Research groups and software companies who develop walking, balance and whole-body control need a full-size bipedal humanoid robot that they can run every day in a laboratory. It walks, runs, crouches, turns at the waist, looks round and carries small loads hung on its hands. The hands need not grip. It works indoors, on dry and mostly level floors, at 5 to 35 °C. It falls often, so no cable may lie where it can snag.

Between tests it hangs from a gantry on two M8 lifting eyes, or is picked up by a handle on its back. A spent battery is changed without tools. A remote stop must cut power to every joint while the computers keep running. Users connect through one RJ45 and one USB-C socket. The robot needs depth vision ahead of it and at the floor before its feet.

This is a premium product, but not one without a budget. The maker is a small robot builder with its own machine shop. At this volume it cannot pay for large production tools, and it has no furnace for aluminium.

| Target or limit | Value |
|---|---|
| Made per year | 300 |
| Standing height | 1.4 m |
| Width, arms hanging | at most 600 mm |
| Mass with battery | at most 50 kg |
| Driven axes | 24 |
| Payload | 2 kg on each hand, held out to full reach |
| Running speed | 2 m/s |
| Knee bend | at least 120° |
| Sideways tilt of the foot | at least 10° each way, at any ankle pitch |
| Supply | 48 V battery, 2 h at a mean 230 W |
| Pull on the handle, square to the back | 850 N |

**Design reasoning**

**What the legs ask of a motor**

I start with the knee, because it sets the scale. A height of 1.4 m gives me a thigh of 323 mm and a shank of 363 mm. With the knee bent 90° and the hip above the ankle, the knee stands 323 × 363 / 486 = 241 mm out of line. I budget 43 kg for the robot and 4 kg for its load; shank and foot take about 5 kg of that on each side. In a two-legged crouch each knee holds (47 − 10) / 2 × 9.81 × 0.241 = 44 N m. On one leg it is 42 × 9.81 × 0.241 = 99 N m. So the knee needs nearly 50 N m for long and well over 100 N m for a moment.

Standing on one leg loads hip roll. The trunk with its load, about 29 kg, lies 125 mm inboard, and the free leg, about 9 kg, 250 mm: 36 + 22 = 58 N m. In walking this comes half the time, which heats the motor like a steady 41 N m.

Speed sets the other limit. If running at 2 m/s folds the knee 70° in 0.15 s, the mean is 8 rad/s and the peak about 13 rad/s.

**Two sizes of drive for 24 axes**

A strain-wave gear of 100:1 would be compact. Behind a 6400 rpm motor it gives 64 rpm, or 6.7 rad/s, which is too slow. I choose a planetary gear of two 5:1 stages: 18-tooth sun, 27-tooth planets and one 72-tooth ring for both. At 25:1 the large drive reaches 256 rpm, or 27 rad/s.

One size throughout would simplify stock. But the knee's 99 N m rules out a small drive there. Using the large one everywhere adds about 18 × 0.6 = 11 kg and breaks the mass limit. So there are two:

- Large, 86 mm across and 62 long: 48 N m rated, 145 peak. Six serve hip pitch, hip roll and knee.
- Small, 62 mm across and 60 long: 17 N m rated, 50 peak, 336 rpm. Eighteen serve the rest.

The large motor gives 6.2 N m at peak; 6.2 × 25 × 0.94 = 146 N m at the joint. Its air gap is 68 mm across and 18 long, so at the rated 2.05 N m the magnetic shear is 2.05 / (2π × 0.034² × 0.018) = 15.7 kPa, which a closed motor should bear. To fit this stack in 62 mm, I dish the front plate over the ring gear's nose, inside the end turns, and let the rear end turns lie in a groove round the drive board's room.

Housings and plates are turned from 7075 aluminium. I cut the large suns and planets in case-hardening steel and their ring in tempered 42CrMo4, and buy the small gears as matched sets. A crossed roller bearing carries each output.

**Bending at the joints**

At knee, elbow, hip roll and shoulder roll the driven link is a fork round the drive, with a 17 × 26 × 5 ball bearing in its far cheek. At the knee the two bearings stand 59 mm apart, so 145 N m of sideways bending could put 2.5 kN on each. That is above the static rating of so small a ball bearing. The crossed rollers bear part of the moment by themselves. How much must be worked out before release; if the rest still exceeds the ball bearing's rating, stub and cheek need a larger one. Then the joint is to be load-tested.

Hip yaw and waist cannot be forks. There a small drive meets bending from a large neighbour, so a 70 × 95 needle thrust bearing lies round it. It can only push, at a mean radius of 41 mm, while the drive's own bearing pulls on the axis: 145 N m then takes 145 / 0.041 = 3.5 kN. A graded shim sets its preload. Whether the small drive's bearing bears this pull is still to be set against its maker's rating.

**An ankle driven from the calf**

Standing on the toe, 154 mm ahead of the ankle, asks 47 × 9.81 × 0.154 = 71 N m. One small drive cannot give it. A large one on the ankle axis, 60 mm above the floor, would leave only 17 mm under its body and put over a kilogram at the end of the leg. I put two small drives in the calf. Each turns a 28 mm crank, and a rod leads from it to the heel, also 28 mm behind the ankle. Together they pitch the foot with 2 × 50 = 100 N m; against each other they roll it with 100 × 21.5 / 28 = 77 N m. The foot hangs on a steel cross with two hardened pins in PTFE-lined bushes.

The price is shared travel: the cranks swing 49° each way, so at the ends of pitch some of the 15° of roll is lost. I reckon that about 11° remains.

**Limbs that are their own housings**

A milled skeleton under plastic covers would need both strength and skin. Hollow castings do both jobs. Die casting wants tools that 300 robots a year cannot repay, so the limbs are investment castings in A356, mostly with 2.5 to 3.5 mm walls. They go out for T6 treatment and come back for milling of their seats. Thigh and upper arm split lengthwise, so that a drive lies in one half and the other closes over it. The shank splits too, and each half carries one ankle drive.

The trunk is different, because the battery must slide out behind. A cast frame carries waist, shoulders, neck, battery and computers, and chest, back and belly shells close round it. Head and small covers are printed in nylon, which needs no tool and lets the head's aerial work. Round caps repeat often enough for small moulds. The soles and fists are rubber.

The handle is held to the back by four M6 screws, and the back is screwed to the frame above and below. With 850 N at the grip, 46 mm above the upper holes, the two legs see 850 × 46 / (2 × 9.4 × 11² / 6) = 103 MPa beside these holes. T6 castings yield near 200.

**Wires through the axes**

Loops outside would snag, and slip rings cost length and money. No axis turns more than 330°, so a twisting cable will do. Every drive has a 6 mm bore. Four loose wires, two for power and two for data, run from drive to drive, clamped on both sides of most joints. Where a joint turns far, they leave on its axis and twist over a long free run.

The battery is 13 pairs of cells in series, 46.8 V and 10 Ah: 468 Wh / 230 W = 2.03 h. The stop receiver's relay and the computer's watchdog are in series, and either opens the switch that feeds all drives. The computers' converter sits ahead of this switch. When the supply goes, each drive board closes the three lower transistors of its bridge with the charge left in its capacitors. This shorts the motor's windings and brakes the joint as it sinks. One depth camera looks level out of the head, and one 45° down out of the pelvis.

**Building and opening it**

Each drive is built and calibrated on the bench. The pelvis takes its three drives; then come legs, torso frame, head and arms, and last the trunk shells. Wires are threaded before a link closes. For service most caps peel off, the covers over hip and shoulder unsnap, and a puller frees the fork bearings.

**Check against the brief**

- Height: met, 1392 mm.
- Width: met, about 530 mm over the forearms.
- Mass: met on paper. The budget is 43 kg; adding up the pieces gives about 45.3 kg, to be weighed. Large shoulder drives would make it 45.3 + 2.4 = 47.7 kg, before their heavier castings and a larger battery, so the limit of 50 has to be checked again with these. With the 4 kg load each knee would then hold (51.7 − 10) / 2 × 9.81 × 0.241 = 49 N m in the two-legged crouch, just over its rated 48, so a long crouch with the load needs a stronger knee motor, or a time limit if the buyer accepts one.
- Axes: met, 24. The waist turns at least 90° each way, the neck 35°.
- Payload: missed for long holds at full stretch. The load gives 2 × 9.81 × 0.54 = 10.6 N m at shoulder pitch and the arm about 9 more, against 17 rated. The 50 N m peak covers short lifts; for longer the elbow must bend. Held out sideways, the arm asks about 2 × 9.81 × 0.52 + 8 = 18 N m of shoulder roll too. Before release both joints need the large drive, with about 4 × 0.6 = 2.4 kg more and new castings round them, unless the buyer settles for short holds.
- Running speed: to be tested. The knee's speed has a factor of two in hand; the torque of landing and push-off has yet to be worked out.
- Knee bend: met, 137°.
- Foot tilt: 15° through most of the pitch range; the 11° at its ends is to be tested.
- Running time: 2.03 h with a new, fully used battery. There is no reserve: an aged or cold one falls short, so pack and bay must grow, unless the buyer asks 2 h of a new, warm battery only.
- Handle: met in the handle itself for a single pull, by the sum above. This leaves out the notch at the holes, so fatigue from daily lifts has to be worked out; the back and frame are to be load-tested. Only 64 mm is open between the legs, too narrow for a whole hand, so the handle must be widened. One person cannot safely lift 45 kg, so the buyer must say who or what will.
- Depth vision: met ahead by the head's camera, and met in field of view at the floor before the feet. Looking level from 799 mm up, the lower camera would see 32.5° below that, and meet the floor only 799 / tan 32.5° = 1254 mm ahead. So a bent bracket tilts it 45° down, and its opening in the casting reaches down to suit. It sees the floor from 799 / tan 77.5° = 177 mm ahead, which is 126 mm beyond the toes. The opening trims the lower corners of its picture, and a raised knee may cross it. At the near edge it looks through the pane 67° off square, so its range there is to be tested.
- Handling: met. There are two M8 eyes, each rated 80 kg in a straight pull, a latched battery that slides out by hand, both sockets in the back, and no cable outside. The eyes stand 77 mm to each side, close beside the head, so the slings need a spreader bar. Damage from falls, motor heat at 35 °C and the life of gears and twisting wires in daily use are to be tested.
- Remote stop: provided, to be tested. There are no brakes, so with open windings a stopped robot would collapse unless it hung from the gantry. Each drive board therefore shorts its motor's windings when the supply goes, so that the joints sink slowly; how slowly, and how long the board's charge lasts, is to be tested. Once it is spent the windings open again, and a robot that is not yet down drops the rest of the way, so this charge must be sized to outlast the descent. It can still topple, so off the gantry people must stay farther away than it can fall.
- Volume: the processes suit 300 a year; cost is not yet worked out.

The large shoulder drives are not yet in the model: it still has small ones at shoulder pitch and roll. Shoulder links and their covers, yokes, torso frame, chest and back have to be worked out anew round drives of 86 mm, within the width of 600 mm.

Other weak spots are my own choices. Waist, neck, forearm twist, and the pitch and yaw joints of hip and shoulder have no hard stops and rely on software. That fails with the power off, when a fall can overtwist the wires, so stops must be added before release. The large rotor runs with 0.4 mm at each end, and tolerances may take 0.25 of that. The motor ratings rest on shear and estimated losses, so a first motor of each size must run on a brake.

design.py (build123d, millimetres) builds the pieces and their assembly, and ends with product, the parts list, where each made piece names the folder of its shop programs. Its other words: bodies: what moves as one, the first standing still; joins: how the copies of a body hold; joints: a tree, each at 0 in the pose drawn; loops: pins that close a linkage; couples: gears, screws, belts and cables; order: each copy with the way it comes from, and how far; show: about six seconds of the product at work; yearly: how many are made in a year; spec: the ratings, loads, sizes and flows of such a product; drives: what moves each axis; tools: tool points with their payload; balances: it walks, flies, swims or balances; harnesses: wires and cables with their ends, holds and runs, cut to length; tolerances: datums, sizes and fits that matter, by piece. Part 1 of 5:

FILE: design.py
"""Bipedal humanoid robot, 1.4 m and 24 axes, on two sizes of hollow planetary joint module.

Each link is drawn as it hangs when the robot stands: X to its left, Y to its back, Z up.
Left-hand pieces are drawn; right-hand ones are the same pieces or their mirror images.
"""
import math
from collections import namedtuple
from functools import cache
from types import SimpleNamespace

from build123d import *


# ---------------------------------------------------------------- skeleton
HIP_X, HIP_TILT, HIP_REACH, HIP_AHEAD = 76, 15, 51, 17
THIGH_L, KNEE_BACK, SHANK_L, ANKLE_BACK = 323, 26, 363, 27
ANKLE_H, CROSS_DROP = 60, 15
HIP_YAW_DOWN, ARM_YAW_DOWN = 86, 70
WAIST_UP = 142
SHOULDER_X, SHOULDER_BACK, SHOULDER_UP, SHOULDER_TILT = 129, 27, 215, 3.6
SHOULDER_REACH, SHOULDER_DROP, ARM_OUT, ARM_L = 66, 25, 13, 176
TWIST_AHEAD, TWIST_DOWN, TWIST_TILT, WRIST_DOWN = 14, 155, 12, 142
NECK_BACK, NECK_UP = 18, 296

# Range of each axis from the standing pose, for the left side
RANGES = {"waist": (-230, 90), "neck": (-35, 35), "hip pitch": (-180, 140), "hip roll": (-15, 130), "hip yaw": (-90, 230), "knee": (-30, 137),
          "ankle pitch": (-39, 41), "ankle roll": (-15, 15), "shoulder pitch": (-170, 160), "shoulder roll": (-35, 135),
          "shoulder yaw": (-150, 150), "elbow": (-126, 42), "forearm twist": (-150, 150)}
POSE = {"waist": 4, "neck": 4, "hip pitch": (-28, -44), "hip roll": (20, 3), "hip yaw": (12, -2), "knee": (72, 40), "ankle pitch": (5, -9),
        "ankle roll": (0, -1), "shoulder pitch": (-51, 14), "shoulder roll": (39, 24), "shoulder yaw": (-17, -11), "elbow": (-75, -33),
        "forearm twist": (126, 6)}
PELVIS_Z, PELVIS_TURN = 694.4, 12

# ---------------------------------------------------------------- joint modules
# Z is the axis, the output face is z = 0 and the body lies below it
SUN_TEETH, PLANET_TEETH, RING_TEETH = 18, 27, 72
STAGE_RATIO = 1 + RING_TEETH / SUN_TEETH
PRESSURE_ANGLE, BACKLASH = 20, 0.05
PLANET_ANGLES = (90, 210, 330)
PRESS, SLIP, LEAD_IN = 0.03, 0.04, 0.3  # interference, clearance and chamfer of fits
KNURL_L, KNURL_RISE = 6, 0.09  # ring gears and first suns are knurled, to hold their torque when the motor is hot
RING_STEP, RING_NOSE, RING_GAP = 1, 2.5, 0.2  # the housing's shoulder for the ring gear, and the gap that it leaves to the front plate
SHIM_T, NIP = 0.1, 0.02  # graded shims make clamp ring and collar stand so far proud, so that the links' screws clamp the output bearing
HOUSING_FACE, BEARING_TOP, BEARING_W = -0.5, -2, 5
PILOT_H, SPIGOT_D, SPIGOT_H, COLLAR_STEP = 2, 16, 1.5, 0.6
PLATE_T, THRUST_DISC = 1.5, (22, 52, 0.3)
AIR_GAP, END_TURNS, ROTOR_WEB, MOTOR_SHOULDER = 0.5, 2, 4, 1
PLATE_RIM, BOARD_D, BOARD_T, BOARD_BORE, BOARD_ROOM_D, BOARD_PLAY = 4.5, 56, 1.6, 9, 54, 0.3
BOARD_SCREW_R, BOARD_SCREW_ANGLES, COVER_SCREW_ANGLES, POST_D = 25, (55, 125), (90, 235, 305), 6.5
LEAD_R, LEAD_D, LEAD_HOLE, PHASE_ANGLES, THERMISTOR_ANGLES = 24.5, 1.6, 3.4, (256, 270, 284), (177, 183)
# The large motor reaches round the drive board's room: its end turns lie in a groove of the rear plate, and its leads run inward in slots
COIL_GROOVE_W, COIL_GROOVE_H, COIL_PLAY = 7, 3, 0.5
TAB_W, TAB_T, TAB_BACK, PHASE_SLOT, THERMISTOR_SLOT, LEAD_SLOT_H = 2.6, 1, 3, 3, 5, 5
LIP_T, RIM_SCREW, RIM_SCREW_SUNK, RIM_SCREW_FROM = 1.5, (2, 4), 0.1, 18  # radial screws tie the rear plate into the housing's lip
HEAT_PAD, HEAT_PAD_Y = (18, 12, 0.8), -15.2  # as it is squeezed
SOCKET_X, SOCKET_MOUTH, SOCKET_DEPTH, COVER_BRIDGE, GRIP_Y = 16.5, -3, 9, 20, 14
SOCKET_PINS, BUS_NETS = (-4.5, -1.5, 1.5, 4.5), ("+48V", "GND", "CANH", "CANL")
COVER_PILOT, COVER_SPIGOT, COVER_H, COVER_SEAT = 59, 1.5, 9.4, 4
SUN_RELIEF = 0.2
STUB_D, SUPPORT_D, SUPPORT_W = 17, 26, 5  # bearing 6803
# The rotor's nonius disc lies before the drive board and the output's ring magnet behind it, each so far from the board
NONIUS_D, NONIUS_GAP, OUTPUT_MAGNET, OUTPUT_MAGNET_GAP = 29, 1.4, (10, 14, 1.5), 0.4
GROMMET_BORE, GROMMET_HOLE = 6, 8  # snap bushing
TUBE, MOUTH_D, TUBE_TOP, TUBE_END = (6, 7), 12, -1, BOARD_T + 0.2
DOWEL_D, DOWEL_L, DOWEL_IN = 3, 8, 5


class Module(SimpleNamespace):
    """The sizes of one joint module, and the levels that follow from them."""
    __hash__ = object.__hash__

    def __init__(self, **sizes):
        super().__init__(**sizes)
        self.orbit = self.tooth * (SUN_TEETH + PLANET_TEETH) / 2
        self.race_back = BEARING_TOP - self.race[2]
        self.carrier_back = self.race_back - 1
        self.stage_2 = self.carrier_back - self.play - self.faces["Second"]  # underside of the output planets
        self.carrier = self.stage_2 - self.play - self.carrier_t
        self.stage_1 = self.carrier - self.play - self.faces["First"]
        self.front_plate = self.stage_1 - self.play
        self.front_seat = self.front_plate + self.front_step  # the housing's shoulders for the front plate and the ring gear
        self.ring_seat = self.front_seat + RING_NOSE
        self.motor = self.front_plate - PLATE_T - self.room / 2
        self.stack_front = (self.stack - self.rear_step) / 2  # from the middle of the motor's room
        self.stack_back = self.stack_front - self.stack
        self.rear_plate = self.motor - self.room / 2
        self.rear_seat = self.rear_plate - self.rear_step
        self.board = self.rear_plate - PLATE_RIM - BOARD_T
        self.lip_end = self.board - COVER_SPIGOT
        self.flange_top = HOUSING_FACE + self.flange
        self.link_face = self.flange_top + 1  # where the driven link begins, round its boss
        self.mount_angles = [(k + 0.5) * 360 / self.mount_count for k in range(self.mount_count)]


# race: crossed roller bearing; shaft: ball bearings 6801 and 6802; planet_bores: ball bearing 618/8 and drawn cup HK0810
# room: between the middles of the motor's plates, whose rims stand back by front_step and rear_step; stack: iron and magnets; coils: across the end turns
SMALL = Module(name="Small", d=62, length=60, tooth=0.6, faces={"First": 3, "Second": 7}, carrier_t=2, play=0.5, pin=6, ring=49, nose=46.9,
               room=21, front_step=0, rear_step=0, stator=58, stack=16, gap=44, coils=55, rotor_bore=36,
               race=(40, 51, 5), pilot=47, boss=43, flange=3, shaft=(12, 21), shank=9, shank_l=14.5, rim_screws=4, rim_screw_back=2.8,
               mount_r=28, mount_m=3, mount_count=8, out_r=16, out_m=4, out_angles=range(0, 360, 60), rated=17, peak=50, rpm=336)
LARGE = Module(name="Large", d=86, length=62, tooth=0.8, faces={"First": 4, "Second": 10}, carrier_t=2.4, play=0.4, pin=8, ring=70, nose=65,
               room=16, front_step=END_TURNS, rear_step=2.8, stator=82, stack=18, gap=68, coils=77, rotor_bore=60,
               planet_bores={"First": 16, "Second": 12}, race=(60, 76, 8), pilot=67, boss=63, flange=4,
               shaft=(15, 24), shank=12, shank_l=12, rim_screws=12, rim_screw_back=4.6, mount_r=40.5, mount_m=3, mount_count=12, out_r=24, out_m=5,
               out_angles=[30, 150, *(a + beside for a in PLANET_ANGLES for beside in (-24, 24))], rated=48, peak=145, rpm=256)
SCREW_L, OUTPUT_SEAT = 10, 3  # screws of housing, output and cover; where the heads of the output screws bear

# Metric screws: pitch, clearance hole, counterbore
PITCH = {2: 0.4, 2.5: 0.45, 3: 0.5, 4: 0.7, 5: 0.8, 6: 1, 8: 1.25}
CLEAR = {2: 2.4, 2.5: 2.9, 3: 3.4, 4: 4.5, 5: 5.5, 6: 6.6}
COUNTERBORE = {2.5: 5, 3: 6.2, 4: 7.6, 5: 10, 6: 11}

# ---------------------------------------------------------------- outer shapes
# Rows: z, half width (or x0, x1), front, back, fullness of the section (2 an ellipse, 6 nearly square; front, back)
WALL, SHELL, PLASTIC_WALL, GAP = 3.5, 3, 2.4, 1
PELVIS = [(-43, 28, -38, 32, 3), (-35, 38, -54, 48, 3.2), (-12, 48, -69, 64, 3.5), (20, 56, -80, 72, 3.8), (65, 60, -86, 74, 4),
          (105, 61, -84, 72, 3.6), (126, 59, -70, 64, 3), (136, 50, -54, 54, 2.4)]
PELVIS_BROW, PELVIS_BROW_FRONT = [(-90, 82), (-61, 134), (-90, 134)], [(-20, 80), (20, 80), (46, 136), (-46, 136)]
HIP_RING_D, WAIST_D = 96, 101
HIP_YOKE = [(-68.5, 55, -53, 53, 2.7), (-50, 54, -52, 51, 3), (-25, 50, -51, 47, 4), (0, 47, -50, 46, 5), (46, 47, -49, 45, 5)]
THIGH = [(0, 41, -34, 24, 3), (45, 43, -47, 25, 3.4), (68, 43, -56, 25, 3.2), (110, 47, -68, 25, 2.9), (160, 53, -78, 27, 2.7),
         (215, 56, -81, 28, 2.7), (253.5, 55, -79, 27, 2.7)]
THIGH_FACET = [(-92, 240), (-78, 205), (-71, 135), (-48, 52)]  # a ramp, then an arc
KNEE_CHEEK = [(53, 20), (52, 31), (48, 39), (42, 45.5), (36.5, 48)]  # radius, distance from the leg's middle
SHANK = [(-380, 36, -2, 56, 4), (-325, 37, -8, 64, (3.2, 4.6)), (-275, 40, -18, 67, (2.6, 4.2)), (-222, 46, -36, 68, (3.1, 3.9)), (-185, 49, -43, 69, (3.6, 3.9)),
         (-125, 49.5, -48, 70, (2.3, 5.6)), (-90, 47.5, -50, 66, (2.1, 4.8)), (-62, 38, -51, 52, (2.1, 3)), (-38, 29, -51, 36, 2.6), (-15, 26, -46, 24, 3)]
SHIN = [(-51, 7), (-57, -40), (-53, -66), (-49.5, -130), (-44.5, -186), (-37, -222), (-18, -262), (-18, 7)]  # the flat band down from the knee
KNEE_RING_D, ANKLE_EAR_X, ANKLE_EAR_R, ANKLE_EAR_BACK = 103, 26, 15, 8
SHOE = [(-55, 42, -154, 64, (2.7, 3.6)), (-49, 45, -158, 68, (2.7, 3.6)), (-34, 44, -152, 67, (2.6, 3.6)), (-18, 41, -130, 66, (2.4, 3.6)),
        (4, 37, -100, 62, (2.4, 3.6))]
SHOE_TAPER = -0.1
SHOE_TOP = [(-180, -46), (-118, -24), (-66, -21), (-48, -45), (18, -45), (36, -12), (80, -1), (80, 20), (-180, 20)]
# Instep: y, half width below and on top, height of the shoulder and of the top
INSTEP = [(-122, 17, 11, -26, -22), (-90, 31, 14, -22, -10), (-54, 35, 17, -22, 6), (-46, 35, 17, -22, 8), (-34, 35, 11, -22, 30), (23, 35, 11, -22, 30)]
INSTEP_EDGE = [(-32.2, 40), (-28.5, -28), (21, -28), (23, -60)]  # behind, from the top down
INSTEP_R, INSTEP_TOE_R = 5, 3.6  # outside, along its creases and round its front wall; inside they are one wall less
TORSO = [(8, 56, -56, 60, (3.4, 2.6)), (22, 78, -76, 80, (3.4, 2.6)), (55, 98, -88, 94, (3.1, 2.8)), (90, 111, -95, 99, (3, 2.8)), (140, 121, -100, 102, (2.9, 2.8)),
         (185, 128, -94, 102, (2.8, 2.8)), (225, 128, -74, 97, 2.7), (252, 122, -50, 88, 2.7), (269, 103, -28, 78, 2.6), (282, 66, -12, 64, 2.3)]
# Swellings of the chest: x, z, half width, half height, how far forward
CHEST_RELIEF = [(70, 192, 36, 36, 10), (84, 148, 40, 13, -4), (72, 116, 22, 20, 4), (88, 249, 28, 12, -3)]
HEM_BEVEL = (20, 6)  # width, depth
BREASTPLATE = [(-24, 150), (24, 150), (36, 186), (38, 220), (65, 274), (-65, 274), (-38, 220), (-36, 186)]
# The shield on the belly and the scoop in it: y and half the outline, behind and in front
BELLY_BOSS = [(-60, [(42, 20), (64, 46), (76, 96), (44, 147)]), (-102, [(20, 44), (34, 56), (52, 96), (28, 147)])]
BELLY_SCOOP = [(-76, [(20, 69), (32, 96), (25, 128)]), (-103, [(43, 31), (59, 96), (40, 140)])]
BACK_HEM = [(-150, 88), (-86, 88), (-68, 128), (68, 128), (86, 88), (150, 88)]  # round the battery
TORSO_SPLIT = 27
CHEST_HEM = [(-150, 88), (-72, 88), (-52, 100), (-28, 150), (28, 150), (52, 100), (72, 88), (150, 88)]
PANEL, PANEL_CROWN = [(16, 92), (39, 128), (27, 147)], [(11, 97), (27, 125), (21, 135)]  # half of each outline
SHOULDER_SOCKET = [(56, -45), (53, -15), (50, -2), (47, 2.5)]
DISPLAY_D, DISPLAY_Z, DISPLAY_Y, DISPLAY_TILT = 56, 186, -92, 17
GRILLE = [(60, 246), (66, 258), (110, 251), (113, 240)]
GRILLE_FACET, GRILLE_SUNK = [(54, 243), (66, 268), (110.5, 260), (116.5, 236)], 1  # the sunk field round each grille
GRILLE_BROW = Plane((85, -26, 258.5), z_dir=(-0.05, 0.5, 0.85)).location  # where it ends above
# Seen square to the skin: each grille's hidden edges are cut back to a land
GRILLE_VIEW, GRILLE_LAND = Plane((90, -30, 250), (4, 3, 0), (3, -4, 5)), [(-40, 22), (-2, 6), (13, 2), (25.5, 1), (22, -20), (-40, -20)]
COLLAR = [(61, 254), (61, 274), (53, 286), (49, 299)]
HEAD = [(12, 27, -72, -10, 2.8), (28, 45, -80, 24, 2.6), (55, 55, -86, 56, 2.5), (85, 60, -88, 78, 2.6), (115, 62, -87, 86, 2.6),
        (150, 56, -77, 78, 2.5), (174, 45, -60, 59, 2.4), (187, 30, -39, 36, 2.2), (193, 9, -13, 10, 2)]
HEAD_TAPER = 0.08
HEAD_SEAM = [(-8, 210), (-8, 144), (-26, 132), (-36, 108), (-40, 81), (-40, 56), (-32, 0)]
JAW = [(-56, 0), (-56, 11), (-34, 21), (-4, 38), (46, 52), (46, 0)]
CHIN_BACK, CROWN_T = -52.5, 8  # the floor under the chin ends square, and the crown is filled to a full wall
EYE_Z, EYE_H, EAR_X, EAR_Y, EAR_Z = 106, 6, 64.5, 10, 104
EAR_D, EAR_GROOVE, EAR_TONGUE, EAR_SEAM = 61, (40, 49, 1.6), 22, (1.2, 0.7)  # the groove round each ear's disc is open to the rear; a seam runs down from it
VISOR = [(y, [(x, 84), (x + 12, EYE_Z - EYE_H / 2)]) for y, x in ((-95, 51), (-50, 25.5))]  # its seat narrows inward, so that its ends are blunt
CREST, CHEEK_RIM = [(36, EYE_Z + 4), (30, 210)], [(44, 102), (38, 68), (19.5, 30), (30, 24), (48, 64), (54, 102)]
# The inner flank of each cheek's rim stands square to the skin
CHEEK_VIEW, CHEEK_FLANK = Plane.XZ.rotated((0, 0, 45)), [(-13, 104), (-18.5, 85), (-21.5, 68), (-32, 48), (-40.5, 24), (-40.5, 20), (20, 20), (20, 104)]
BROW_RECESS = [(-90, [(29, 154), (23, 191)]), (-46, [(29, 154), (26, 172)])]  # in the crest: y and half its outline, in front and behind
SHOULDER_RING_D, ELBOW_RING_D = 78, 70
SHOULDER_YOKE = [(-60.5, (-25, 51), -39, 39, 2.6), (-42, (-28, 49), -41, 41, 2.9), (-20, (-32, 41), -41, 41, 3), (0, (-28, 28), -39, 39, 3)]
SHOULDER_FACET = [(42, -39), (50.5, -62), (60, -62), (60, -39)]
SHOULDER_CHEEK = [(43, 25), (42, 32), (39, 37.5), (35, 40.5), (32, 41.5)]
UPPER_ARM = [(0, 38, -22, 24, 3), (25, 40, -31, 33, 3), (50, 39, -36, 36, 2.8), (82, 38, -37, 37, 2.6), (114.5, 38, -39, 39, 2.6)]
ARM_FACET = [(44, 116), (35.5, 102), (35.5, 62), (44, 50)]
ELBOW_CHEEK = [(37, 25), (36.5, 32), (34, 37.5), (31, 40.5), (28.5, 41.5)]
SLEEVE = [(-2.5, 34, -35, 35, 2.3), (30, 35, -36, 38, 2.4), (62, 35, -37, 37, 2.4), (90, 29, -38, 27, 2.5), (110, 21, -38, 10, 2.8)]
FOREARM = [(-160, 21, -20, 20, 2.6), (-142, 21, -23, 23, 2.6), (-100, 26, -28, 28, 2.5), (-50, 31, -33, 33, 2.4), (-3.5, 34, -35, 35, 2.3)]
CUFF = [(-40, -140), (10.5, -142), (20, -159), (40, -159), (40, -170), (-40, -170)]
# The fist from the front, from the wrist: back of the hand and fingers, and the thumb. The fingers are one grooved block
FINGERS = [(10, 0), (6, -30), (-22, -58), (-52, -66), (-62, -60), (-76, -26), (-68, -14), (-57, -22), (-50, -42), (-28, -42), (-16, -26), (-14, 0)]
THUMB = [(-8, -2), (-30, -1), (-66, -9), (-64, -22), (-36, -16), (-20, -27), (-8, -24)]
FIST_W, FIST_PARTING = 62, -4

# ---------------------------------------------------------------- features that many pieces share
BASE = (Align.CENTER, Align.CENTER, Align.MIN)
X, Y, Z = Vector(1, 0, 0), Vector(0, 1, 0), Vector(0, 0, 1)
ACROSS = Plane.YZ.location  # Z along X
BACKWARD = Plane((0, 0, 0), X, Y).location  # Z along Y
FAR, GROOVE_W = 500, 13

# A machined feature, from its mouth along the tool's way: face, flat (flat-bottomed), back (a seat behind a bore), groove, drill, tap, ream, sink, bore,
# or a slot that runs so far to either side.
Cut = namedtuple("Cut", "kind at way d depth through run wide", defaults=(False, None, GROOVE_W))


def polar(r, angle, z=0):
    return Vector(r * math.cos(math.radians(angle)), r * math.sin(math.radians(angle)), z)


def point(place, *at):
    return (place * Pos(*at)).position


def heading(place, way):
    return point(place, way) - place.position


def placed(place, cuts):
    return [c._replace(at=point(place, c.at), way=heading(place, c.way)) for c in cuts]


def opposite(v):
    return Vector(-v.X, v.Y, v.Z)


def mirrored(cuts):
    return [c._replace(at=opposite(c.at), way=opposite(c.way)) for c in cuts]


def sided(place, side):
    """A left-hand place, or its mirror image with X turned round."""
    if side > 0:
        return place
    at, x, z = place.position, heading(place, X), heading(place, Z)
    return Plane((-at.X, at.Y, at.Z), (x.X, -x.Y, -x.Z), (-z.X, z.Y, z.Z)).location


def seat(at, out, toward):
    """A module's place: its output looks along out, and its cable leaves toward +Y."""
    return Plane(at, Vector(toward).cross(out), out).location


def spun(outline, place=Location()):
    """A body of revolution about Z from its (radius, z) outline."""
    return place * Solid.revolve(Face(Wire.make_polygon([(r, 0, z) for r, z in outline])), 360, Axis.Z)


def drum(d, z0, z1, place=Location()):
    return place * Solid.make_cylinder(d / 2, abs(z1 - z0), Plane.XY.offset(min(z0, z1)))


def block(xs, ys, zs, place=Location()):
    return place * Solid.make_box(*(abs(b - a) for a, b in (xs, ys, zs)), Plane((min(xs), min(ys), min(zs))))


def along(at, way):
    return Plane(at, z_dir=way).location


def tap_room(d):
    """The core hole under a blind thread."""
    return min(3 * PITCH[d], 2.4)


def cutter(c):
    """The room that a cut leaves. Threads are plain."""
    r, tip = c.d / 2, math.tan(math.radians(20))
    if c.kind == "face":
        return block((-r - 1, r + 1), (-FAR, FAR), (-1, c.depth), Plane(c.at, X if c.way.Z else Z, c.way).location)
    if c.kind == "groove":
        return spun([(r - c.wide, 0), (r, 0), (r, c.depth), (r - c.wide, c.depth)], along(c.at, c.way))
    if c.kind == "slot":
        with BuildSketch() as outline:
            SlotCenterToCenter(2 * c.run.length, c.d)
        return Solid.extrude(Plane(c.at, c.run, c.way) * outline.face(), c.way * c.depth)
    if c.kind == "sink":
        wall = [(r, -c.depth), (r, 0), (0, r)]
    elif c.kind == "tap" and not c.through:
        core, floor = r - PITCH[c.d] / 2, c.depth + tap_room(c.d)
        wall = [(r, 0), (r, c.depth), (core, c.depth), (core, floor), (0, floor + core * tip)]
    elif c.kind == "ream" and not c.through:
        wall = [(r + LEAD_IN, 0), (r, LEAD_IN), (r, c.depth), (r - 0.1, c.depth), (r - 0.1, c.depth + 0.6), (0, c.depth + 0.6 + (r - 0.1) * tip)]
    elif c.kind in ("ream", "bore"):
        wall = [(r + LEAD_IN, 0), (r, LEAD_IN), (r, c.depth), (0, c.depth)]
    else:
        wall = [(r, 0), (r, c.depth), (0, c.depth + r * tip * (c.kind == "drill" and not c.through))]
    return spun([(0, wall[0][1]), *wall], along(c.at, c.way))


def machine(cuts):
    """Takes the cuts out of the piece being built."""
    if cuts:
        add([cutter(c) for c in cuts], mode=Mode.SUBTRACT)


def turned(outline):
    """Adds a turned body to the piece being built."""
    with BuildSketch(Plane.XZ) as half:
        Polygon(*outline, align=None)
    revolve(half.sketch, Axis.Z)


def sleeve(bore, d, z0, z1, edge=LEAD_IN):
    """The outline of a plain ring with broken outer edges."""
    return [(bore / 2, z1), (d / 2 - edge, z1), (d / 2, z1 - edge), (d / 2, z0 + edge), (d / 2 - edge, z0), (bore / 2, z0)]


def make_ring(bore, d, z0, z1):
    with BuildPart() as ring:
        with BuildSketch(Plane.XY.offset(z0)):
            Circle(d / 2)
            Circle(bore / 2, mode=Mode.SUBTRACT)
        extrude(amount=z1 - z0)
    return ring.part


# ---------------------------------------------------------------- slanted axes
HIP_PITCH = Pos(HIP_X, 0, 0) * Rot(0, HIP_TILT, 0)  # in the pelvis, X along the axis
SHOULDER_PITCH = Pos(SHOULDER_X, SHOULDER_BACK, SHOULDER_UP) * Rot(0, -SHOULDER_TILT, 0)  # in the torso
TWIST = Pos(0, -TWIST_AHEAD, -TWIST_DOWN) * Rot(-TWIST_TILT, 0, 0)  # in the elbow link
DISPLAY = Pos(0, DISPLAY_Y, DISPLAY_Z) * Rot(90 - DISPLAY_TILT, 0, 0)

# ---------------------------------------------------------------- the inside of the links
STOCK, RISER_D, SLEEVE_WALL, BACK_CUT = 0.8, 18, 2.3, 3
CAST_SEAT = HOUSING_FACE - STOCK
CHANNEL_W, GROOVE_H, CLAMP_H, CLAMP_OUT, BUNDLE_D = 7, 4.8, 7, 20, 3.5
YOKE_GAP, YOKE_CHANNEL_H, YOKE_CLAMP_Y = 1.5, 10, -23  # a yoke's base lies so far under the ring; its cable channel, and the clamp in this
CAP_SUNK, CAP_EDGE, CAP_T, KNEE_CAP_D, SHOULDER_CAP_D, ELBOW_CAP_D, CAP_SCREW_R = 1, 1.4, 2.6, 70, 62, 55, 20.5
CAP_PLAY, CAP_SCREW_ANGLES = 0.2, (40, 140, 220, 320)
DOWEL_POST_D, SEAM_GRIP, PAD_GRIP, CLAMP_GAP = 8, 6, 3.5, 0.5
HIP_SLOT, KNEE_SLOT, ARM_SLOT = (-52.5, 15), (-23.5, 21), 26  # between the cheeks of each fork

# A split: the way its screws go, their thread, the places of screws and dowels, the link's middle across it,
# and the screws that pass through a tongue of some width between the halves.
Seam = namedtuple("Seam", "way m screws dowels middle through clamped", defaults=((), 0, (), 0))

WAIST_HOUSING, WAIST_OUTPUT = seat((0, 0, WAIST_UP), Z, Y), seat((0, 0, 0), Z, X)
HIP_PITCH_HOUSING, HIP_PITCH_OUTPUT = HIP_PITCH * seat((0, 0, 0), X, Z), seat((-HIP_REACH, 0, 0), X, Y)
PELVIS_SEAM = Seam(-Y, 4, [(x, 0, z) for z in (118, 72) for x in (49, -49)], [(54, 0, 95), (-54, 0, 95)])
PELVIS_WINDOW = Plane((0, -78, 31), X, (0, -1, -0.19))
PELVIS_PANE = [(-19, -31), (19, -31), (31, 8), (24, 31), (-24, 31), (-31, 8)]
PELVIS_SLIT, PELVIS_SLIT_DOWN = (20, 3), 22
CAMERA_TILT = 45  # the pelvis camera looks down at the floor before the feet
PELVIS_CAMERA, HEAD_CAMERA = Pos(0, -56.5, 53.5) * Rot(CAMERA_TILT, 0, 0), Pos(0, -60, 93.5)  # the middle of each camera's back; its face is close behind the pane
CAMERA, CAMERA_SCREWS, CAMERA_POSTS_UP, CAMERA_EYES = (44, 20, 18), 30, 22, (7, -7)
CAMERA_BEND, PELVIS_VIEW = 7, (15, 44)  # where the tilted camera's bracket is bent; bottom and top of the opening before this camera
HUB_PLACE, HUB_BOARD, HUB_HOLES = Plane((0, 58, 82), X, -Y).location, (78, 64), (68, 54)
HUB_SOCKETS = {"WAIST": (6, 4, 90), "LEFT": (27, 2, 180), "RIGHT": (-27, 2, 180)}  # x and y of the mouth, and its turn from +Y
REAR_LAMP, REAR_LAMP_PLACE = (46, 8, 3), Plane((0, 70.5, 88), X, Y).location
# The legs' fuses sit in holders on the hub board's back, behind a hatch
LEG_FUSE_X, HATCH, HATCH_OPENING, HATCH_SCREWS, HATCH_RIM, HATCH_PLACE = 16, (62, 24, 1.5), (44, 18), 53, 5.5, Plane((0, 72.4, 68), X, Y).location
# The cable of a joint that turns far runs straight out through the module's cover, to a clamp on one of these posts
CABLE_POST_D, WAIST_ANCHOR, HIP_PITCH_ANCHOR = 10, seat((0, 48, 43), -Y, Z), seat((13, 54, 18), -Y, Z)
HIP_YAW_ANCHOR, SHOULDER_PITCH_ANCHOR = seat((CLAMP_H / 2, -KNEE_BACK, 92), -X, -Z), seat((19, SHOULDER_BACK - CLAMP_H / 2, 212), Y, -X)
CABLE_BAR, CABLE_BAR_SCREWS = (112, 10, 2), 102
CABLE_BAR_PLACE = Plane((0, SHOULDER_PITCH_ANCHOR.position.Y - CABLE_BAR[2], 213), X, Y).location

HIP_ROLL_FACE, HIP_YAW_FACE, HIP_CHEEKS = 31, 72, (49, 45)  # from the middle of the hip
HIP_ROLL_CLAMP = (8, 36.5)  # on the back of the roll module, for the cable that comes from the pitch module
HIP_ROLL_HOUSING, HIP_ROLL_OUTPUT = seat((0, -HIP_AHEAD - HIP_ROLL_FACE, 0), -Y, -X), seat((0, -HIP_ROLL_FACE, 0), -Y, -Z)
HIP_YAW_HOUSING, HIP_YAW_OUTPUT = seat((0, -KNEE_BACK, THIGH_L - HIP_YAW_FACE), Z, X), seat((0, 0, -HIP_YAW_FACE), Z, -Y)
HIP_YOKE_SEAM = Seam(-Y, 4, [(x, HIP_SLOT[1] + HIP_AHEAD, -59) for x in (20, -20)], [(x, HIP_SLOT[1] + HIP_AHEAD, -59) for x in (9, -9)])
# The bending of the leg and of the trunk is too much for a small module's own bearing: a needle thrust bearing shares it.
# Its room is gauged on each joint, and a graded shim behind its plate is picked to preload it. A felt ring on the driven link shuts the gap round it.
THRUST, THRUST_H, THRUST_PLATE, THRUST_SHIM, THRUST_PRELOAD, THRUST_SEAL = (70, 95), 4.5, 1.5, 0.3, 0.01, (96, 100, 1.5)
THRUST_SEAT = THRUST_PLATE + THRUST_SHIM - GAP  # its depth in the driven link
HIP_COVER_FROM, SNAP_ANGLE = -40, 15  # each ring's cover is a C-clip that reaches so far past the module's middle

KNEE_FACE = 31
KNEE_ROOT, KNEE_ROOT_SKIN = (-33, 41), 39.5  # the heavy root of the driven cheek has a riser in the fork and a chill on its skin
KNEE_HOUSING, KNEE_OUTPUT = seat((KNEE_FACE, 0, 0), X, -Z), seat((KNEE_FACE, 0, 0), X, (0, -0.25, 1))
THIGH_SEAM = Seam(X, 4, [(0, 16, 90), (0, -68, 226), (0, -64, 146), (0, 16, 226), (0, 17, 160)], [(0, -50, 84), (0, 22, 196)], -25)
SHANK_SEAM = Seam(X, 4, [(0, -38, -74), (0, -37, -133), (0, -9, -268), (0, 61, -200)], [(0, -43, -106), (0, -6, -300)], 40)
# The shank's outer half alone carries the knee's torque into the ring: haunches thicken its front and back, and its side, at the neck
HAUNCH = [(-60, -50), (-60, -74), (-38, -74), (-22, -62), (0, -62), (46, -92), (60, -92), (60, -50)]
SIDE_HAUNCH, HAUNCH_FROM = [(22, -50), (22, -62), (44, -86), (60, -86), (60, -50)], 1
CRANK_FACE, CRANK_L, CRANK_HUB, CRANK_T, CRANK_SWING, FOOT_PIN_X = 20, 28, 7, 11, 49, 21.5  # the swing leaves 11.5 degrees of roll at the ends of pitch
ANKLE_DRIVES = {"upper": seat((CRANK_FACE, 18, -121), X, -Y), "lower": seat((-CRANK_FACE, 3, -186), -X, -Y)}
ANKLE_MOUNT_EARS, DOWEL_BUSH, DOWEL_BUSH_IN = [polar(39.5, a) for a in (42, 138)], (6.3, 8, 5.5), 3
# A needle bearing HK1210 in the shank carries each crank's journal, in the plane of its rod. It begins beyond the crank's eye, where a grinding wheel passes.
JOURNAL_D, JOURNAL_END, JOURNAL_STOCK, NEEDLE_D, NEEDLE_W, NEEDLE_FROM, NEEDLE_BOSS_D = 12, 23.5, 0.3, 16, 10, 11.8, 23
# Rod end M6, ISO 12240-4 series K
BALL_D, BALL_W, BALL_BORE, EYE_D, EYE_W, EYE_REACH, EYE_SHANK, EYE_COLLAR, EYE_THREAD, NUT_T = 12.7, 9, 6, 20, 6.75, 30, 10, (13, 11, 5), 12, 3
CRANK_BOLT_L, CRANK_BOLT_PILOT, CRANK_BOLT_HEAD = 17, 1.3, (8, 2.5)  # the head: across flats, height
HEEL_BOLT_L, HEEL_THREAD_L, HEEL_SLEEVE_D, HEEL_LUG_W, HEEL_LUG_R = 55, 9.5, 9, 28, 8  # ISO 7379
HEEL_NECK_D, HEEL_NECK_L, HEEL_SPACER_T = 7.2, 1.2, 2.5  # necks on both sides of the heel's balls let the rod ends tilt 23 degrees
ROD_D, ROD_THREAD, ROD_IN = 8, 17, 10
# Room for the rods and the instep at full roll: each ear stands back round a pad for its bush, the cross's upper edges are bevelled,
# and the shank's rear corner is scooped inside, above the heel
EAR_PAD, CROSS_BEVEL, ROD_SCOOP_D, ROD_SCOOP_H, ROD_SCOOP = 1, 6, 14, 70, Pos(26.5, 51.5, -325)
# Each ear keeps its thickness to the top of the opening for the instep, and then runs out into the wall
EAR_FACE, EAR_ROOT, EAR_TOP = ANKLE_EAR_X + EAR_PAD, 52, 82
EAR_SECTION = [(EAR_FACE, -30), (EAR_FACE, EAR_ROOT), (EAR_FACE + 13, EAR_TOP), (60, EAR_TOP), (60, -30)]
PIN_D, PIN_UNDER, PITCH_PIN_L, ROLL_PIN_L, CROSS_T, CROSS_GROUND = 8, 0.01, 70, 40, 17.8, 0.5  # the pins are g6
BUSH_D, BUSH_L, BUSH_FLANGE, BUSH_SUNK, BUSH_PLAY = 10, 7.5, (15, 1), 0.4, 0.1  # flanged bush, ISO 3547
FOOT_LUG = CROSS_T / 2 + BUSH_PLAY + BUSH_FLANGE[1]
SOLE_T, FOOT_FLOOR, INSTEP_SCREWS, FOOT_RIB_X = 5, SHOE[1][0], [Vector(0, -100, -28), Vector(0, -72, -17)], (4.5, 9.5)

ARM_FACE, ARM_YAW_FACE = 29.5, 64  # from the middle of shoulder and elbow
SHOULDER_PITCH_HOUSING, SHOULDER_PITCH_OUTPUT = SHOULDER_PITCH * seat((0, 0, 0), X, Y), seat((-SHOULDER_REACH, 0, SHOULDER_DROP), X, Y)
SHOULDER_ROLL_HOUSING, SHOULDER_ROLL_OUTPUT = seat((0, -ARM_FACE, 0), -Y, -X), seat((0, -ARM_FACE, 0), -Y, (ARM_OUT, 0, -45))
SHOULDER_YAW_HOUSING, SHOULDER_YAW_OUTPUT = seat((0, 0, ARM_L - ARM_YAW_FACE), Z, X), seat((ARM_OUT, 0, -ARM_YAW_FACE), Z, -Y)
SHOULDER_YOKE_SEAM = Seam(-Y, 4, [(ARM_OUT + x, ARM_SLOT, -52) for x in (17, -17)], [(ARM_OUT + x, ARM_SLOT, -52) for x in (7, -7)])
SHOULDER_COVER_TILT, SHOULDER_COVER_FROM = 30, -21
ELBOW_HOUSING, ELBOW_OUTPUT = seat((ARM_FACE, 0, 0), X, -Z), seat((ARM_FACE, 0, 0), X, Z)
UPPER_ARM_SEAM = Seam(X, 3, [(0, 26, 42), (0, -18, 44)], [(0, y, 105) for y in (35.5, -35.5)])
TONGUE_W, TONGUE_BACK, TONGUE_END = 30, 23, -84
TWIST_HOUSING, TWIST_OUTPUT = TWIST * seat((0, 0, 0), -Z, Y), seat((0, 0, 0), -Z, X)
SLEEVE_SEAM = Seam(X, 4, [], through=[(0, 3, -62), (0, -18, -78), (0, 7, -78)], clamped=TONGUE_W)
FOREARM_BASE, TANG = -7, (16, 8, 36)
FIST_CORE = [(8, TANG[2]), (8, 4), (3.5, -1), (2, -28), (-24, -54), (-52, -61), (-55, -49), (-26, -46), (-11, -27), (-8, -2), (-8, TANG[2])]
FIST_CORE_PLACE = Plane.XZ.offset(-TANG[1] / 2).location
FOREARM_SEAM = Seam(X, 3, [(0, 26, -45), (0, -26, -45)], through=[(0, 0, -114), (0, 0, -133)], clamped=TANG[0])

NECK_HOUSING, NECK_OUTPUT = seat((0, NECK_BACK, NECK_UP), Z, Y), seat((0, 0, 0), Z, -Y)
FRAME_WALL, FRAME_WEB, FRAME_FRONT, FRAME_BACK, MOUNT_D, CRADLE_PLAY = 4, (1, 4), -40, 53, 82, 5.5
FRAME = [(48, 8), (65.5, 35.5), (65.5, 124), (86, 172), (86, 252)]  # half its outline, from the front
FRAME_WINDOWS, FRAME_HOLES = [(125, 135), (208, 235)], [Vector(x, FRAME_WEB[1], 170) for x in (20, -20)]  # in the web: for cables, and to hold it on the mill
BATTERY, BATTERY_PLACE = (120, 156, 78), Pos(0, 23, 79)
BATTERY_PLUG, PLUG_EARS, PLUG_FLANGE, PLUG_BODY, BRIDGE_T = Plane((0, -61, 102), X, -Y).location, (12.5, -12.5), 3.5, (15.5, 8.2), 5.5  # XT60E
PLUG_NOSE, LATCH_OUT, PLUG_PLATE, PLUG_FUNNEL = 12.5, 3.5, (34, 15), 1.5
PLUG_FLOAT, KEEPER_WALL, KEEPER_H, KEEPER_SCREWS = 0.8, 2, 6, [Vector(x, 12.5) for x in PLUG_EARS]  # the plug floats under a keeper, and finds the pack's socket
DRIVER_WAY = (36, -20)  # width and front of the slot in the deck through which a driver reaches the waist's screws
POWER_PLACE, POWER_BOARD, POWER_HOLES = Plane((0, 12, 172), X, Y).location, (104, 72), (94, 62)
POWER_SOCKETS = {"WAIST": (-24, 22, 0), "LEFT": (52, 6, -90), "RIGHT": (-52, 6, 90), "NECK": (35, -30, 180)}
POWER_INLET, INLET_PITCH, INLET_D, POWER_OUTLETS = (8, 27), 6, 2.2, {"J6": (14, -31), "J7": (-6, -23), "J8": (-20, -23), "J9": (28, -14), "J10": (-41, -22)}
# On the frame's sides; their screws keep clear of the battery's latches
SIDE_UNITS = {"Stop receiver": (Plane((FRAME[1][0], 8, 79), Y, X).location, (50, 26, 14)),
              "Brake resistor": (Plane((-FRAME[1][0], 8, 104), Y, -X).location, (50, 14, 16))}
SIDE_UNIT_FOOT = 2
BAY_PLAY, GLIDE, GLIDE_X = 1, (16, 86, 1.4), 40  # the bay is left as cast; slick-faced foam strips take up its play
PORT, PORT_FLANGE, PORT_SCREWS, PORT_RIM, PORT_PLACE = (36, 18, 24), (56, 24, 2), 47, 6, Plane((0, 97, 213), X, Y).location  # under the handle
PORT_SOCKETS = {"ethernet": -7, "usb": 10}
COMPUTERS = {"Motion computer": (Plane((0, -4, 168), X, -Y).location, (100, 72, 22), (92, 64)),
             "Graphics computer": (Plane((0, -31, 168), X, -Y).location, (122, 56, 28), (113, 30))}
SPEAKER, SPEAKER_X, SPEAKER_Z = (28, 14, 22), 49, 230
EYEBOLT_X, EYEBOLT_Z, EYEBOLT_L = 77, 280, 15  # JIS B 1168 M8; its ring turns clear above the shells
EYEBOLT_RISER_Z, EYEBOLT_ROOT = 265, (20, 243.5)  # each eye's boss freezes from a chill under its root toward a riser on its side
CHEST_SEAM = Seam(-Y, 4, [(s * x, TORSO_SPLIT, z) for x, z in ((101, 106), (110, 150)) for s in (1, -1)])
BELLY_SEAM = Seam(-Y, 4, [(s * 90, TORSO_SPLIT, 72) for s in (1, -1)])
# The back carries the handle, and is screwed to the frame above and below it
BACK_SCREWS = [(s * x, y, z) for x, y, z in ((54, FRAME_BACK, 243), (70, FRAME_BACK + 8, 146)) for s in (1, -1)]
BELLY_SCREWS = [(s * 40, FRAME_BACK, 31) for s in (1, -1)]
HANDLE_X, HANDLE_W, HANDLE_FOOT, HANDLE_T, HANDLE_PAD, HANDLE_TIP = 40, 16, 102, 11, (196, 236), (142, 282)
HANDLE_SCREWS = [Vector(s * HANDLE_X, HANDLE_FOOT, z) for z in (204, 228) for s in (1, -1)]
EYE_LAMP, EYE_LAMP_Y = (56, 4, 5), -70
PANEL_Y = (-108, -99)
NECK_D, NECK_H, SKULL_SCREWS, FACE_SCREWS = 96, 70, [(s * 14, 49, 62) for s in (1, -1)], [(s * x, y, z) for x, y, z in ((44, -8, 152), (47, -40, 75)) for s in (1, -1)]
WELL_MOUTHS = [(50.5, 30), (46.5, -30)]  # from this y on, the well of each face screw opens sideways at this angle, and leaves no thin lip


# ---------------------------------------------------------------- pieces of the joint modules
def flanks(module, teeth, heights=(-1.25, 0, 1), thinner=BACKLASH):
    """Points of every involute flank, so many modules over the pitch circle, in turn round the wheel; a tooth stands on +X."""
    pitch, alpha = module * teeth / 2, math.radians(PRESSURE_ANGLE)
    radii = [pitch + h * module for h in heights]

    def half_angle(r):
        roll = math.acos(min(1, pitch * math.cos(alpha) / r))
        return math.degrees((math.pi * module / 2 - thinner) / (2 * pitch) + math.tan(alpha) - alpha - math.tan(roll) + roll)

    return [[polar(r, 360 * k / teeth - side * half_angle(r)) for r in radii[::side]] for k in range(teeth) for side in (1, -1)]


def ring_flanks(m):
    return flanks(m.tooth, RING_TEETH, (-0.85, 0, 1.25), thinner=-BACKLASH)


def spline_flanks(m):
    return flanks(m.tooth, SUN_TEETH, (-0.9, -0.45, 0, 0.5, 1 - PRESS / 2 / m.tooth))


def toothed(sides):
    with BuildSketch() as wheel:
        Polygon(*(p for flank in sides for p in flank), align=None)
    return wheel.sketch


def housing_outline(m):
    """Bearing, ring gear, front plate, stator and rear plate each have a bore and a shoulder."""
    r, race, stator, ring = m.d / 2, m.race[1] / 2, m.stator / 2, m.ring / 2
    stack, plate, lip = m.motor + m.stack_front, stator - MOTOR_SHOULDER, r - LIP_T
    return [(race + LEAD_IN, HOUSING_FACE), (r - 0.5, HOUSING_FACE), (r, HOUSING_FACE - 0.5), (r, m.lip_end), (lip + LEAD_IN, m.lip_end),
            (lip, m.lip_end + LEAD_IN), (lip, m.rear_seat), (stator, m.rear_seat), (stator, stack), (plate, stack), (plate, m.front_seat),
            (ring - RING_STEP, m.front_seat), (ring - RING_STEP, m.ring_seat), (ring, m.ring_seat), (ring, m.race_back), (race, m.race_back), (race, HOUSING_FACE - LEAD_IN)]


def housing_cuts(m):
    """For the link's screws."""
    return [Cut("tap", polar(m.mount_r, a, HOUSING_FACE), -Z, m.mount_m, 8.5) for a in m.mount_angles]


def rim_screws(m):
    """The head of each screw in the housing's lip, and the way it looks."""
    ways = [polar(1, RIM_SCREW_FROM + 360 * k / m.rim_screws) for k in range(m.rim_screws)]
    return [(way * (m.d / 2 - RIM_SCREW_SUNK) + Z * (m.rear_plate - m.rim_screw_back), way) for way in ways]


def lip_holes(m):
    size = RIM_SCREW[0]
    return [c for at, way in rim_screws(m) for c in (Cut("drill", at, -way, CLEAR[size], LIP_T, True), Cut("sink", at, -way, 2.24 * size, 0.5))]


def make_housing(m):
    with BuildPart() as housing:
        turned(housing_outline(m))
        machine(housing_cuts(m) + lip_holes(m))
    return housing.part


def clamp_ring_outline(m):
    """It holds the bearing's outer ring, pilots the module in its link, and leaves a narrow gap round the output."""
    bore, pilot, r, top = m.boss / 2 + 0.4, (m.pilot - SLIP) / 2, (m.race[1] + PRESS) / 2, HOUSING_FACE + PILOT_H
    shoulder, foot = HOUSING_FACE + NIP, BEARING_TOP + SHIM_T
    return [(bore, top), (pilot - LEAD_IN, top), (pilot, top - LEAD_IN), (pilot, shoulder), (r, shoulder), (r, foot + LEAD_IN),
            (r - LEAD_IN, foot), (r - 2.6, foot), (bore, BEARING_TOP + 1)]


def shim_sizes(m):
    """Bore and diameter of the shims on the two rings of the output bearing."""
    return {"inner": (m.race[0] - 1, m.boss), "outer": (m.race[1] - 5, m.race[1] - 0.2)}


def make_shim(m, ring):
    return make_ring(*shim_sizes(m)[ring], BEARING_TOP, BEARING_TOP + SHIM_T)


def make_clamp_ring(m):
    with BuildPart() as ring:
        turned(clamp_ring_outline(m))
    return ring.part


def output_outline(m):
    """The bearing's inner ring slides on, between its flange and a pressed collar, which the driven link holds down."""
    bore, spigot, seat, step = (TUBE[1] - PRESS) / 2, (SPIGOT_D - SLIP) / 2, m.race[0] / 2, BEARING_TOP - 0.2
    collar = seat - COLLAR_STEP + PRESS / 2
    return [(MOUTH_D / 2, SPIGOT_H), (spigot - LEAD_IN, SPIGOT_H), (spigot, SPIGOT_H - LEAD_IN), (spigot, 0), (collar - LEAD_IN, 0), (collar, -LEAD_IN),
            (collar, step), (seat - LEAD_IN, step), (seat, step - LEAD_IN), (seat, m.race_back), (m.boss / 2, m.race_back), (m.boss / 2, m.carrier_back),
            (bore, m.carrier_back), (bore, TUBE_TOP), (MOUTH_D / 2, TUBE_TOP)]


def output_collar_outline(m):
    bore, r, foot = m.race[0] / 2 - COLLAR_STEP, m.boss / 2, BEARING_TOP + SHIM_T
    return [(bore, NIP), (r, NIP), (r, foot), (bore + 0.2, foot), (bore, foot + 0.2)]


def make_output_collar(m):
    with BuildPart() as collar:
        turned(output_collar_outline(m))
    return collar.part


def output_carrier_cuts(m):
    """The planets' pins are pressed in from behind."""
    return [*(Cut("tap", polar(m.out_r, a), -Z, m.out_m, -m.carrier_back, True) for a in m.out_angles),
            *(Cut("ream", polar(m.orbit, a), -Z, m.pin, -m.carrier_back, True) for a in PLANET_ANGLES),
            Cut("ream", -Y * m.out_r, -Z, DOWEL_D, DOWEL_IN), *(Cut("sink", polar(m.orbit, a, m.carrier_back), Z, m.pin + 2 * LEAD_IN, 0.5) for a in PLANET_ANGLES)]


def make_output_carrier(m):
    with BuildPart() as carrier:
        turned(output_outline(m))
        machine(output_carrier_cuts(m))
    return carrier.part

def stepped_ring(m, bore, d):
    """A ring gear is pressed home on its step; its nose passes the housing's shoulder and stays clear of the front plate."""
    *body, (_, step) = sleeve(bore, d, m.ring_seat, m.carrier_back - m.play)
    nose, end = m.nose / 2, m.front_plate + RING_GAP
    return [*body, (nose, step), (nose, end), (bore / 2, end)]


def ring_gear_outline(m):
    return stepped_ring(m, m.tooth * (RING_TEETH - 2), m.ring + 2 * PRESS)


def make_ring_gear(m):
    with BuildPart() as ring:
        turned(ring_gear_outline(m))
        extrude(toothed(ring_flanks(m)), amount=m.front_plate, mode=Mode.SUBTRACT)
    return ring.part


def make_planet(m, stage):
    with BuildPart() as planet:
        extrude(toothed(flanks(m.tooth, PLANET_TEETH)), amount=m.faces[stage])
        Hole(planet_bore(m, stage) / 2)
    return planet.part


def planet_bore(m, stage):
    """A drawn cup wants a tight bore, a ball bearing a light one."""
    return m.planet_bores[stage] - (PRESS if stage == "Second" else 0.01)


def planet_pin_outline(stage, stock=0):
    """The carrier's face is z = 0. The output pin has no step there, where it is bent most; the first has a collar for its bearing's inner ring."""
    m = LARGE
    r, end = (m.pin + PRESS) / 2 + stock, 0.2 - m.play - m.faces[stage]
    if stage == "First":
        shank, journal = m.carrier_t, m.pin / 2 + 0.003 + stock
        middle = [(r, 0), (r + 0.8, 0), (r + 0.8, -m.play), (journal, -m.play)]
    else:
        shank, journal = -m.carrier_back - 0.5, m.pin / 2 + stock
        middle = [(r, 0), (journal, -m.play)]
    return [(0, shank), (r - LEAD_IN, shank), (r, shank - LEAD_IN), *middle, (journal, end + LEAD_IN), (journal - LEAD_IN, end), (0, end)]


def make_planet_pin(stage):
    with BuildPart() as pin:
        turned(planet_pin_outline(stage))
    return pin.part


def make_thrust_disc():
    """The planets' faces run on it: one lies on the front plate, one on the first carrier."""
    return make_ring(*THRUST_DISC[:2], 0, THRUST_DISC[2])


def second_sun_width(m):
    return m.carrier_t + m.play + m.faces["Second"]


def make_second_sun(m):
    """Its teeth run on into the first carrier as a spline; it floats between its planets, round the cable tube."""
    with BuildPart() as sun:
        extrude(toothed(flanks(m.tooth, SUN_TEETH)), amount=second_sun_width(m))
        Hole(TUBE[1] / 2 + 0.2)
    return sun.part


def first_carrier_outline(m):
    bore, r = m.shank / 2, m.orbit + m.pin
    return [(bore, m.carrier_t), (r - LEAD_IN, m.carrier_t), (r, m.carrier_t - LEAD_IN), (r, 0), (bore, 0)]


def first_carrier_cuts(m):
    return [Cut("ream", polar(m.orbit, a - PLANET_ANGLES[0], m.carrier_t), -Z, m.pin, m.carrier_t, True) for a in PLANET_ANGLES]


def make_first_carrier(m):
    with BuildPart() as carrier:
        turned(first_carrier_outline(m))
        extrude(toothed(spline_flanks(m)), amount=m.carrier_t, mode=Mode.SUBTRACT)
        machine(first_carrier_cuts(m))
    return carrier.part


def make_first_sun(m):
    with BuildPart() as sun:
        extrude(toothed(flanks(m.tooth, SUN_TEETH)), amount=m.faces["First"])
        with BuildSketch():
            Circle((m.shank + PRESS) / 2)
        extrude(amount=-m.shank_l)
        chamfer(sun.edges().sort_by(Axis.Z)[0], LEAD_IN)
        Hole(TUBE[1] / 2 + 0.2)
    return sun.part


def rotor_shaft_outline(m):
    """About the middle of the motor: two bearing seats, a web for the magnet ring, a tail for the encoder ring.

    The bore is relieved under the front bearing, so that the sun grips in the stiff web alone and does not swell the seat.
    """
    bore, seat, web, shoulder = m.shank / 2, m.shaft[0] / 2 + 0.003, (m.rotor_bore - SLIP) / 2, m.room / 2 + 0.5 - BEARING_W
    top, tail = shoulder + BEARING_W + 0.5, -shoulder - BEARING_W - 2.3
    relief = bore + SUN_RELIEF / 2
    return [(relief, top), (seat - LEAD_IN, top), (seat, top - LEAD_IN), (seat, shoulder), (seat + 1, shoulder), (seat + 1, ROTOR_WEB / 2),
            (web - LEAD_IN, ROTOR_WEB / 2), (web, ROTOR_WEB / 2 - LEAD_IN), (web, -ROTOR_WEB / 2), (seat + 1, -ROTOR_WEB / 2), (seat + 1, -shoulder),
            (seat, -shoulder), (seat, tail + LEAD_IN), (seat - LEAD_IN, tail), (bore, tail), (bore, ROTOR_WEB / 2), (relief, ROTOR_WEB / 2 + LEAD_IN)]


def make_rotor_shaft(m):
    with BuildPart() as shaft:
        turned(rotor_shaft_outline(m))
    return shaft.part


def plate_outline(m, d, thick, floor, recess, step):
    """An end plate of the motor: its face toward the motor is z = 0, and a rotor bearing slips into its hub and is set in retaining compound.

    The recess in its back, and the step by which its rim stands back from the motor, are each a diameter and a depth.
    """
    seat, r, hub, rim, pilot, face = (m.shaft[1] + SLIP) / 2, d / 2, BEARING_W - 0.5, -thick - recess[1], recess[0] / 2, -step[1]
    socket = [(pilot + LEAD_IN, rim), (pilot, rim + LEAD_IN), (pilot, -thick)] if recess[1] else []
    riser = [(step[0] / 2, 0), (step[0] / 2, face)] if step[1] else []
    return [(seat + LEAD_IN, hub), (seat + 2, hub), (seat + 2, 0), *riser, (r - 0.1, face), (r, face - 0.1), (r, rim + LEAD_IN), (r - LEAD_IN, rim), *socket,
            (seat - 1, -thick), (seat - 1, floor), (seat, floor), (seat, hub - LEAD_IN)]


def front_plate_outline(m):
    """Its bearing lies against the shoulder, and locates the rotor. The large plate is dished over the ring gear's nose, inside the stator's end turns."""
    dish = m.nose + 2 * RING_GAP
    return plate_outline(m, m.stator - 2 * MOTOR_SHOULDER + 2 * PRESS, PLATE_T, -0.5, (dish, m.front_step), (dish + 2 * PLATE_T, m.front_step))


def make_front_plate(m):
    with BuildPart() as plate:
        turned(front_plate_outline(m))
    return plate.part


def between_posts(d, post_d, angles=COVER_SCREW_ANGLES, heat_boss=False):
    """A round room less the screw posts at its rim."""
    with BuildSketch() as room:
        Circle(d / 2)
        for angle in angles:
            with Locations(polar(BOARD_SCREW_R + 5, angle)):
                SlotCenterToCenter(10, post_d, rotation=angle, mode=Mode.SUBTRACT)
        if heat_boss:
            with Locations((0, HEAT_PAD_Y + HEAT_PAD[1] / 2)):
                Rectangle(HEAT_PAD[0], d, align=(Align.CENTER, Align.MAX), mode=Mode.SUBTRACT)
            with Locations(polar(BOARD_SCREW_R, angles[-1]).Y * Y):
                Rectangle(2 * polar(BOARD_SCREW_R, angles[-1]).X, d, align=(Align.CENTER, Align.MAX), mode=Mode.SUBTRACT)
        for amount in (-2.1, 2.1):  # corners for a 4 mm cutter
            offset(amount=amount)
    return room.sketch


def board_seat():
    """The drive board lies in it, between the three posts on which the cover is screwed."""
    return between_posts(BOARD_D + BOARD_PLAY, POST_D)


def board_room():
    """The room for the parts on the board's front, inside the ledge and the two posts that carry it."""
    return between_posts(BOARD_ROOM_D, POST_D, BOARD_SCREW_ANGLES + COVER_SCREW_ANGLES)


def cover_room():
    """The room behind the board, round the boss that takes the bridge's heat."""
    return between_posts(BOARD_D + BOARD_PLAY, POST_D, heat_boss=True)


def rear_plate_outline(m):
    """Its bearing finds its own place. The cover pilots in a recess of the large plate, and in the lip of the small housing."""
    return plate_outline(m, m.d - 2 * LIP_T - SLIP / 2, PLATE_RIM + BOARD_T, -0.7, (COVER_PILOT, COVER_SPIGOT * (m is LARGE)), (BOARD_ROOM_D + 2 * PLATE_T, m.rear_step))


def rear_plate_cuts(m):
    return [*(Cut("tap", polar(BOARD_SCREW_R, a, -PLATE_RIM - BOARD_T), Z, 2.5, PLATE_RIM + BOARD_T, True) for a in COVER_SCREW_ANGLES),
            *(Cut("tap", polar(BOARD_SCREW_R, a, -PLATE_RIM), Z, 2, PLATE_RIM, True) for a in BOARD_SCREW_ANGLES),
            *(Cut("drill", polar(LEAD_R, a, -PLATE_T), Z, LEAD_HOLE, PLATE_T, True) for a in PHASE_ANGLES),
            *(Cut("drill", polar(LEAD_R, a, -PLATE_T), Z, 2.05, PLATE_T, True) for a in THERMISTOR_ANGLES if m is SMALL)]


def stator_ways(m):
    """In the large plate, from the motor's side: the groove for the end turns, and a slot from it to each phase pin and to the thermistor's two."""
    groove = m.coils / 2 + COIL_PLAY
    run = (groove - COIL_GROOVE_W - LEAD_R) / 2
    slots = [*((a, PHASE_SLOT) for a in PHASE_ANGLES), (sum(THERMISTOR_ANGLES) / 2, THERMISTOR_SLOT)]
    return [Cut("groove", -Z * m.rear_step, -Z, 2 * groove, COIL_GROOVE_H, wide=COIL_GROOVE_W),
            *(Cut("slot", polar(LEAD_R + run, a), -Z, wide, LEAD_SLOT_H, run=polar(run, a)) for a, wide in slots)]


def rim_holes(m):
    """They run through: in the small plate into the board's room, in the large one into the groove."""
    size, length = RIM_SCREW
    return [Cut("tap", way * (m.d / 2 - LIP_T) - Z * m.rim_screw_back, -way, size, length - 0.6, True) for _, way in rim_screws(m)]


def make_rear_plate(m):
    with BuildPart() as plate:
        turned(rear_plate_outline(m))
        extrude(Pos(0, 0, -PLATE_RIM) * board_seat(), amount=-BOARD_T, mode=Mode.SUBTRACT)
        extrude(Pos(0, 0, -PLATE_T) * board_room(), amount=PLATE_T - PLATE_RIM, mode=Mode.SUBTRACT)
        machine(rear_plate_cuts(m) + rim_holes(m) + (stator_ways(m) if m is LARGE else []))
    return plate.part


def cover_outline(stub):
    """Its spigot bears on the rear plate's rim and posts, at z = 0, clear of the board. In a fork the support bearing slides on its stub."""
    r, back, seat, pilot, step = SMALL.d / 2, -COVER_H, STUB_D / 2 - 0.015, (COVER_PILOT - SLIP) / 2, -COVER_SPIGOT - 0.2
    end = back - 0.5 - SUPPORT_W
    tail = [(seat + 1, back), (seat + 1, back - 0.5), (seat, back - 0.5), (seat, end + LEAD_IN), (seat - LEAD_IN, end), (0, end)] if stub else [(0, back)]
    return [(0, 0), (pilot - 0.1, 0), (pilot, -0.1), (pilot, step), (r, step), (r, back + 1), (r - 1, back), *tail]


def cover_cuts():
    spots = [polar(BOARD_SCREW_R, a, -COVER_H) for a in COVER_SCREW_ANGLES]
    return [*(Cut("flat", p, Z, COUNTERBORE[2.5], COVER_H - COVER_SEAT) for p in spots), *(Cut("drill", p, Z, CLEAR[2.5], COVER_H, True) for p in spots),
            *(Cut("flat", polar(LEAD_R, a), -Z, COUNTERBORE[2.5], 3) for a in PHASE_ANGLES)]


def signal_hole():
    """Cables pass straight through the plain cover, in a grommet."""
    return [Cut("drill", -Z * COVER_H, Z, GROMMET_HOLE, PLATE_T, True)]
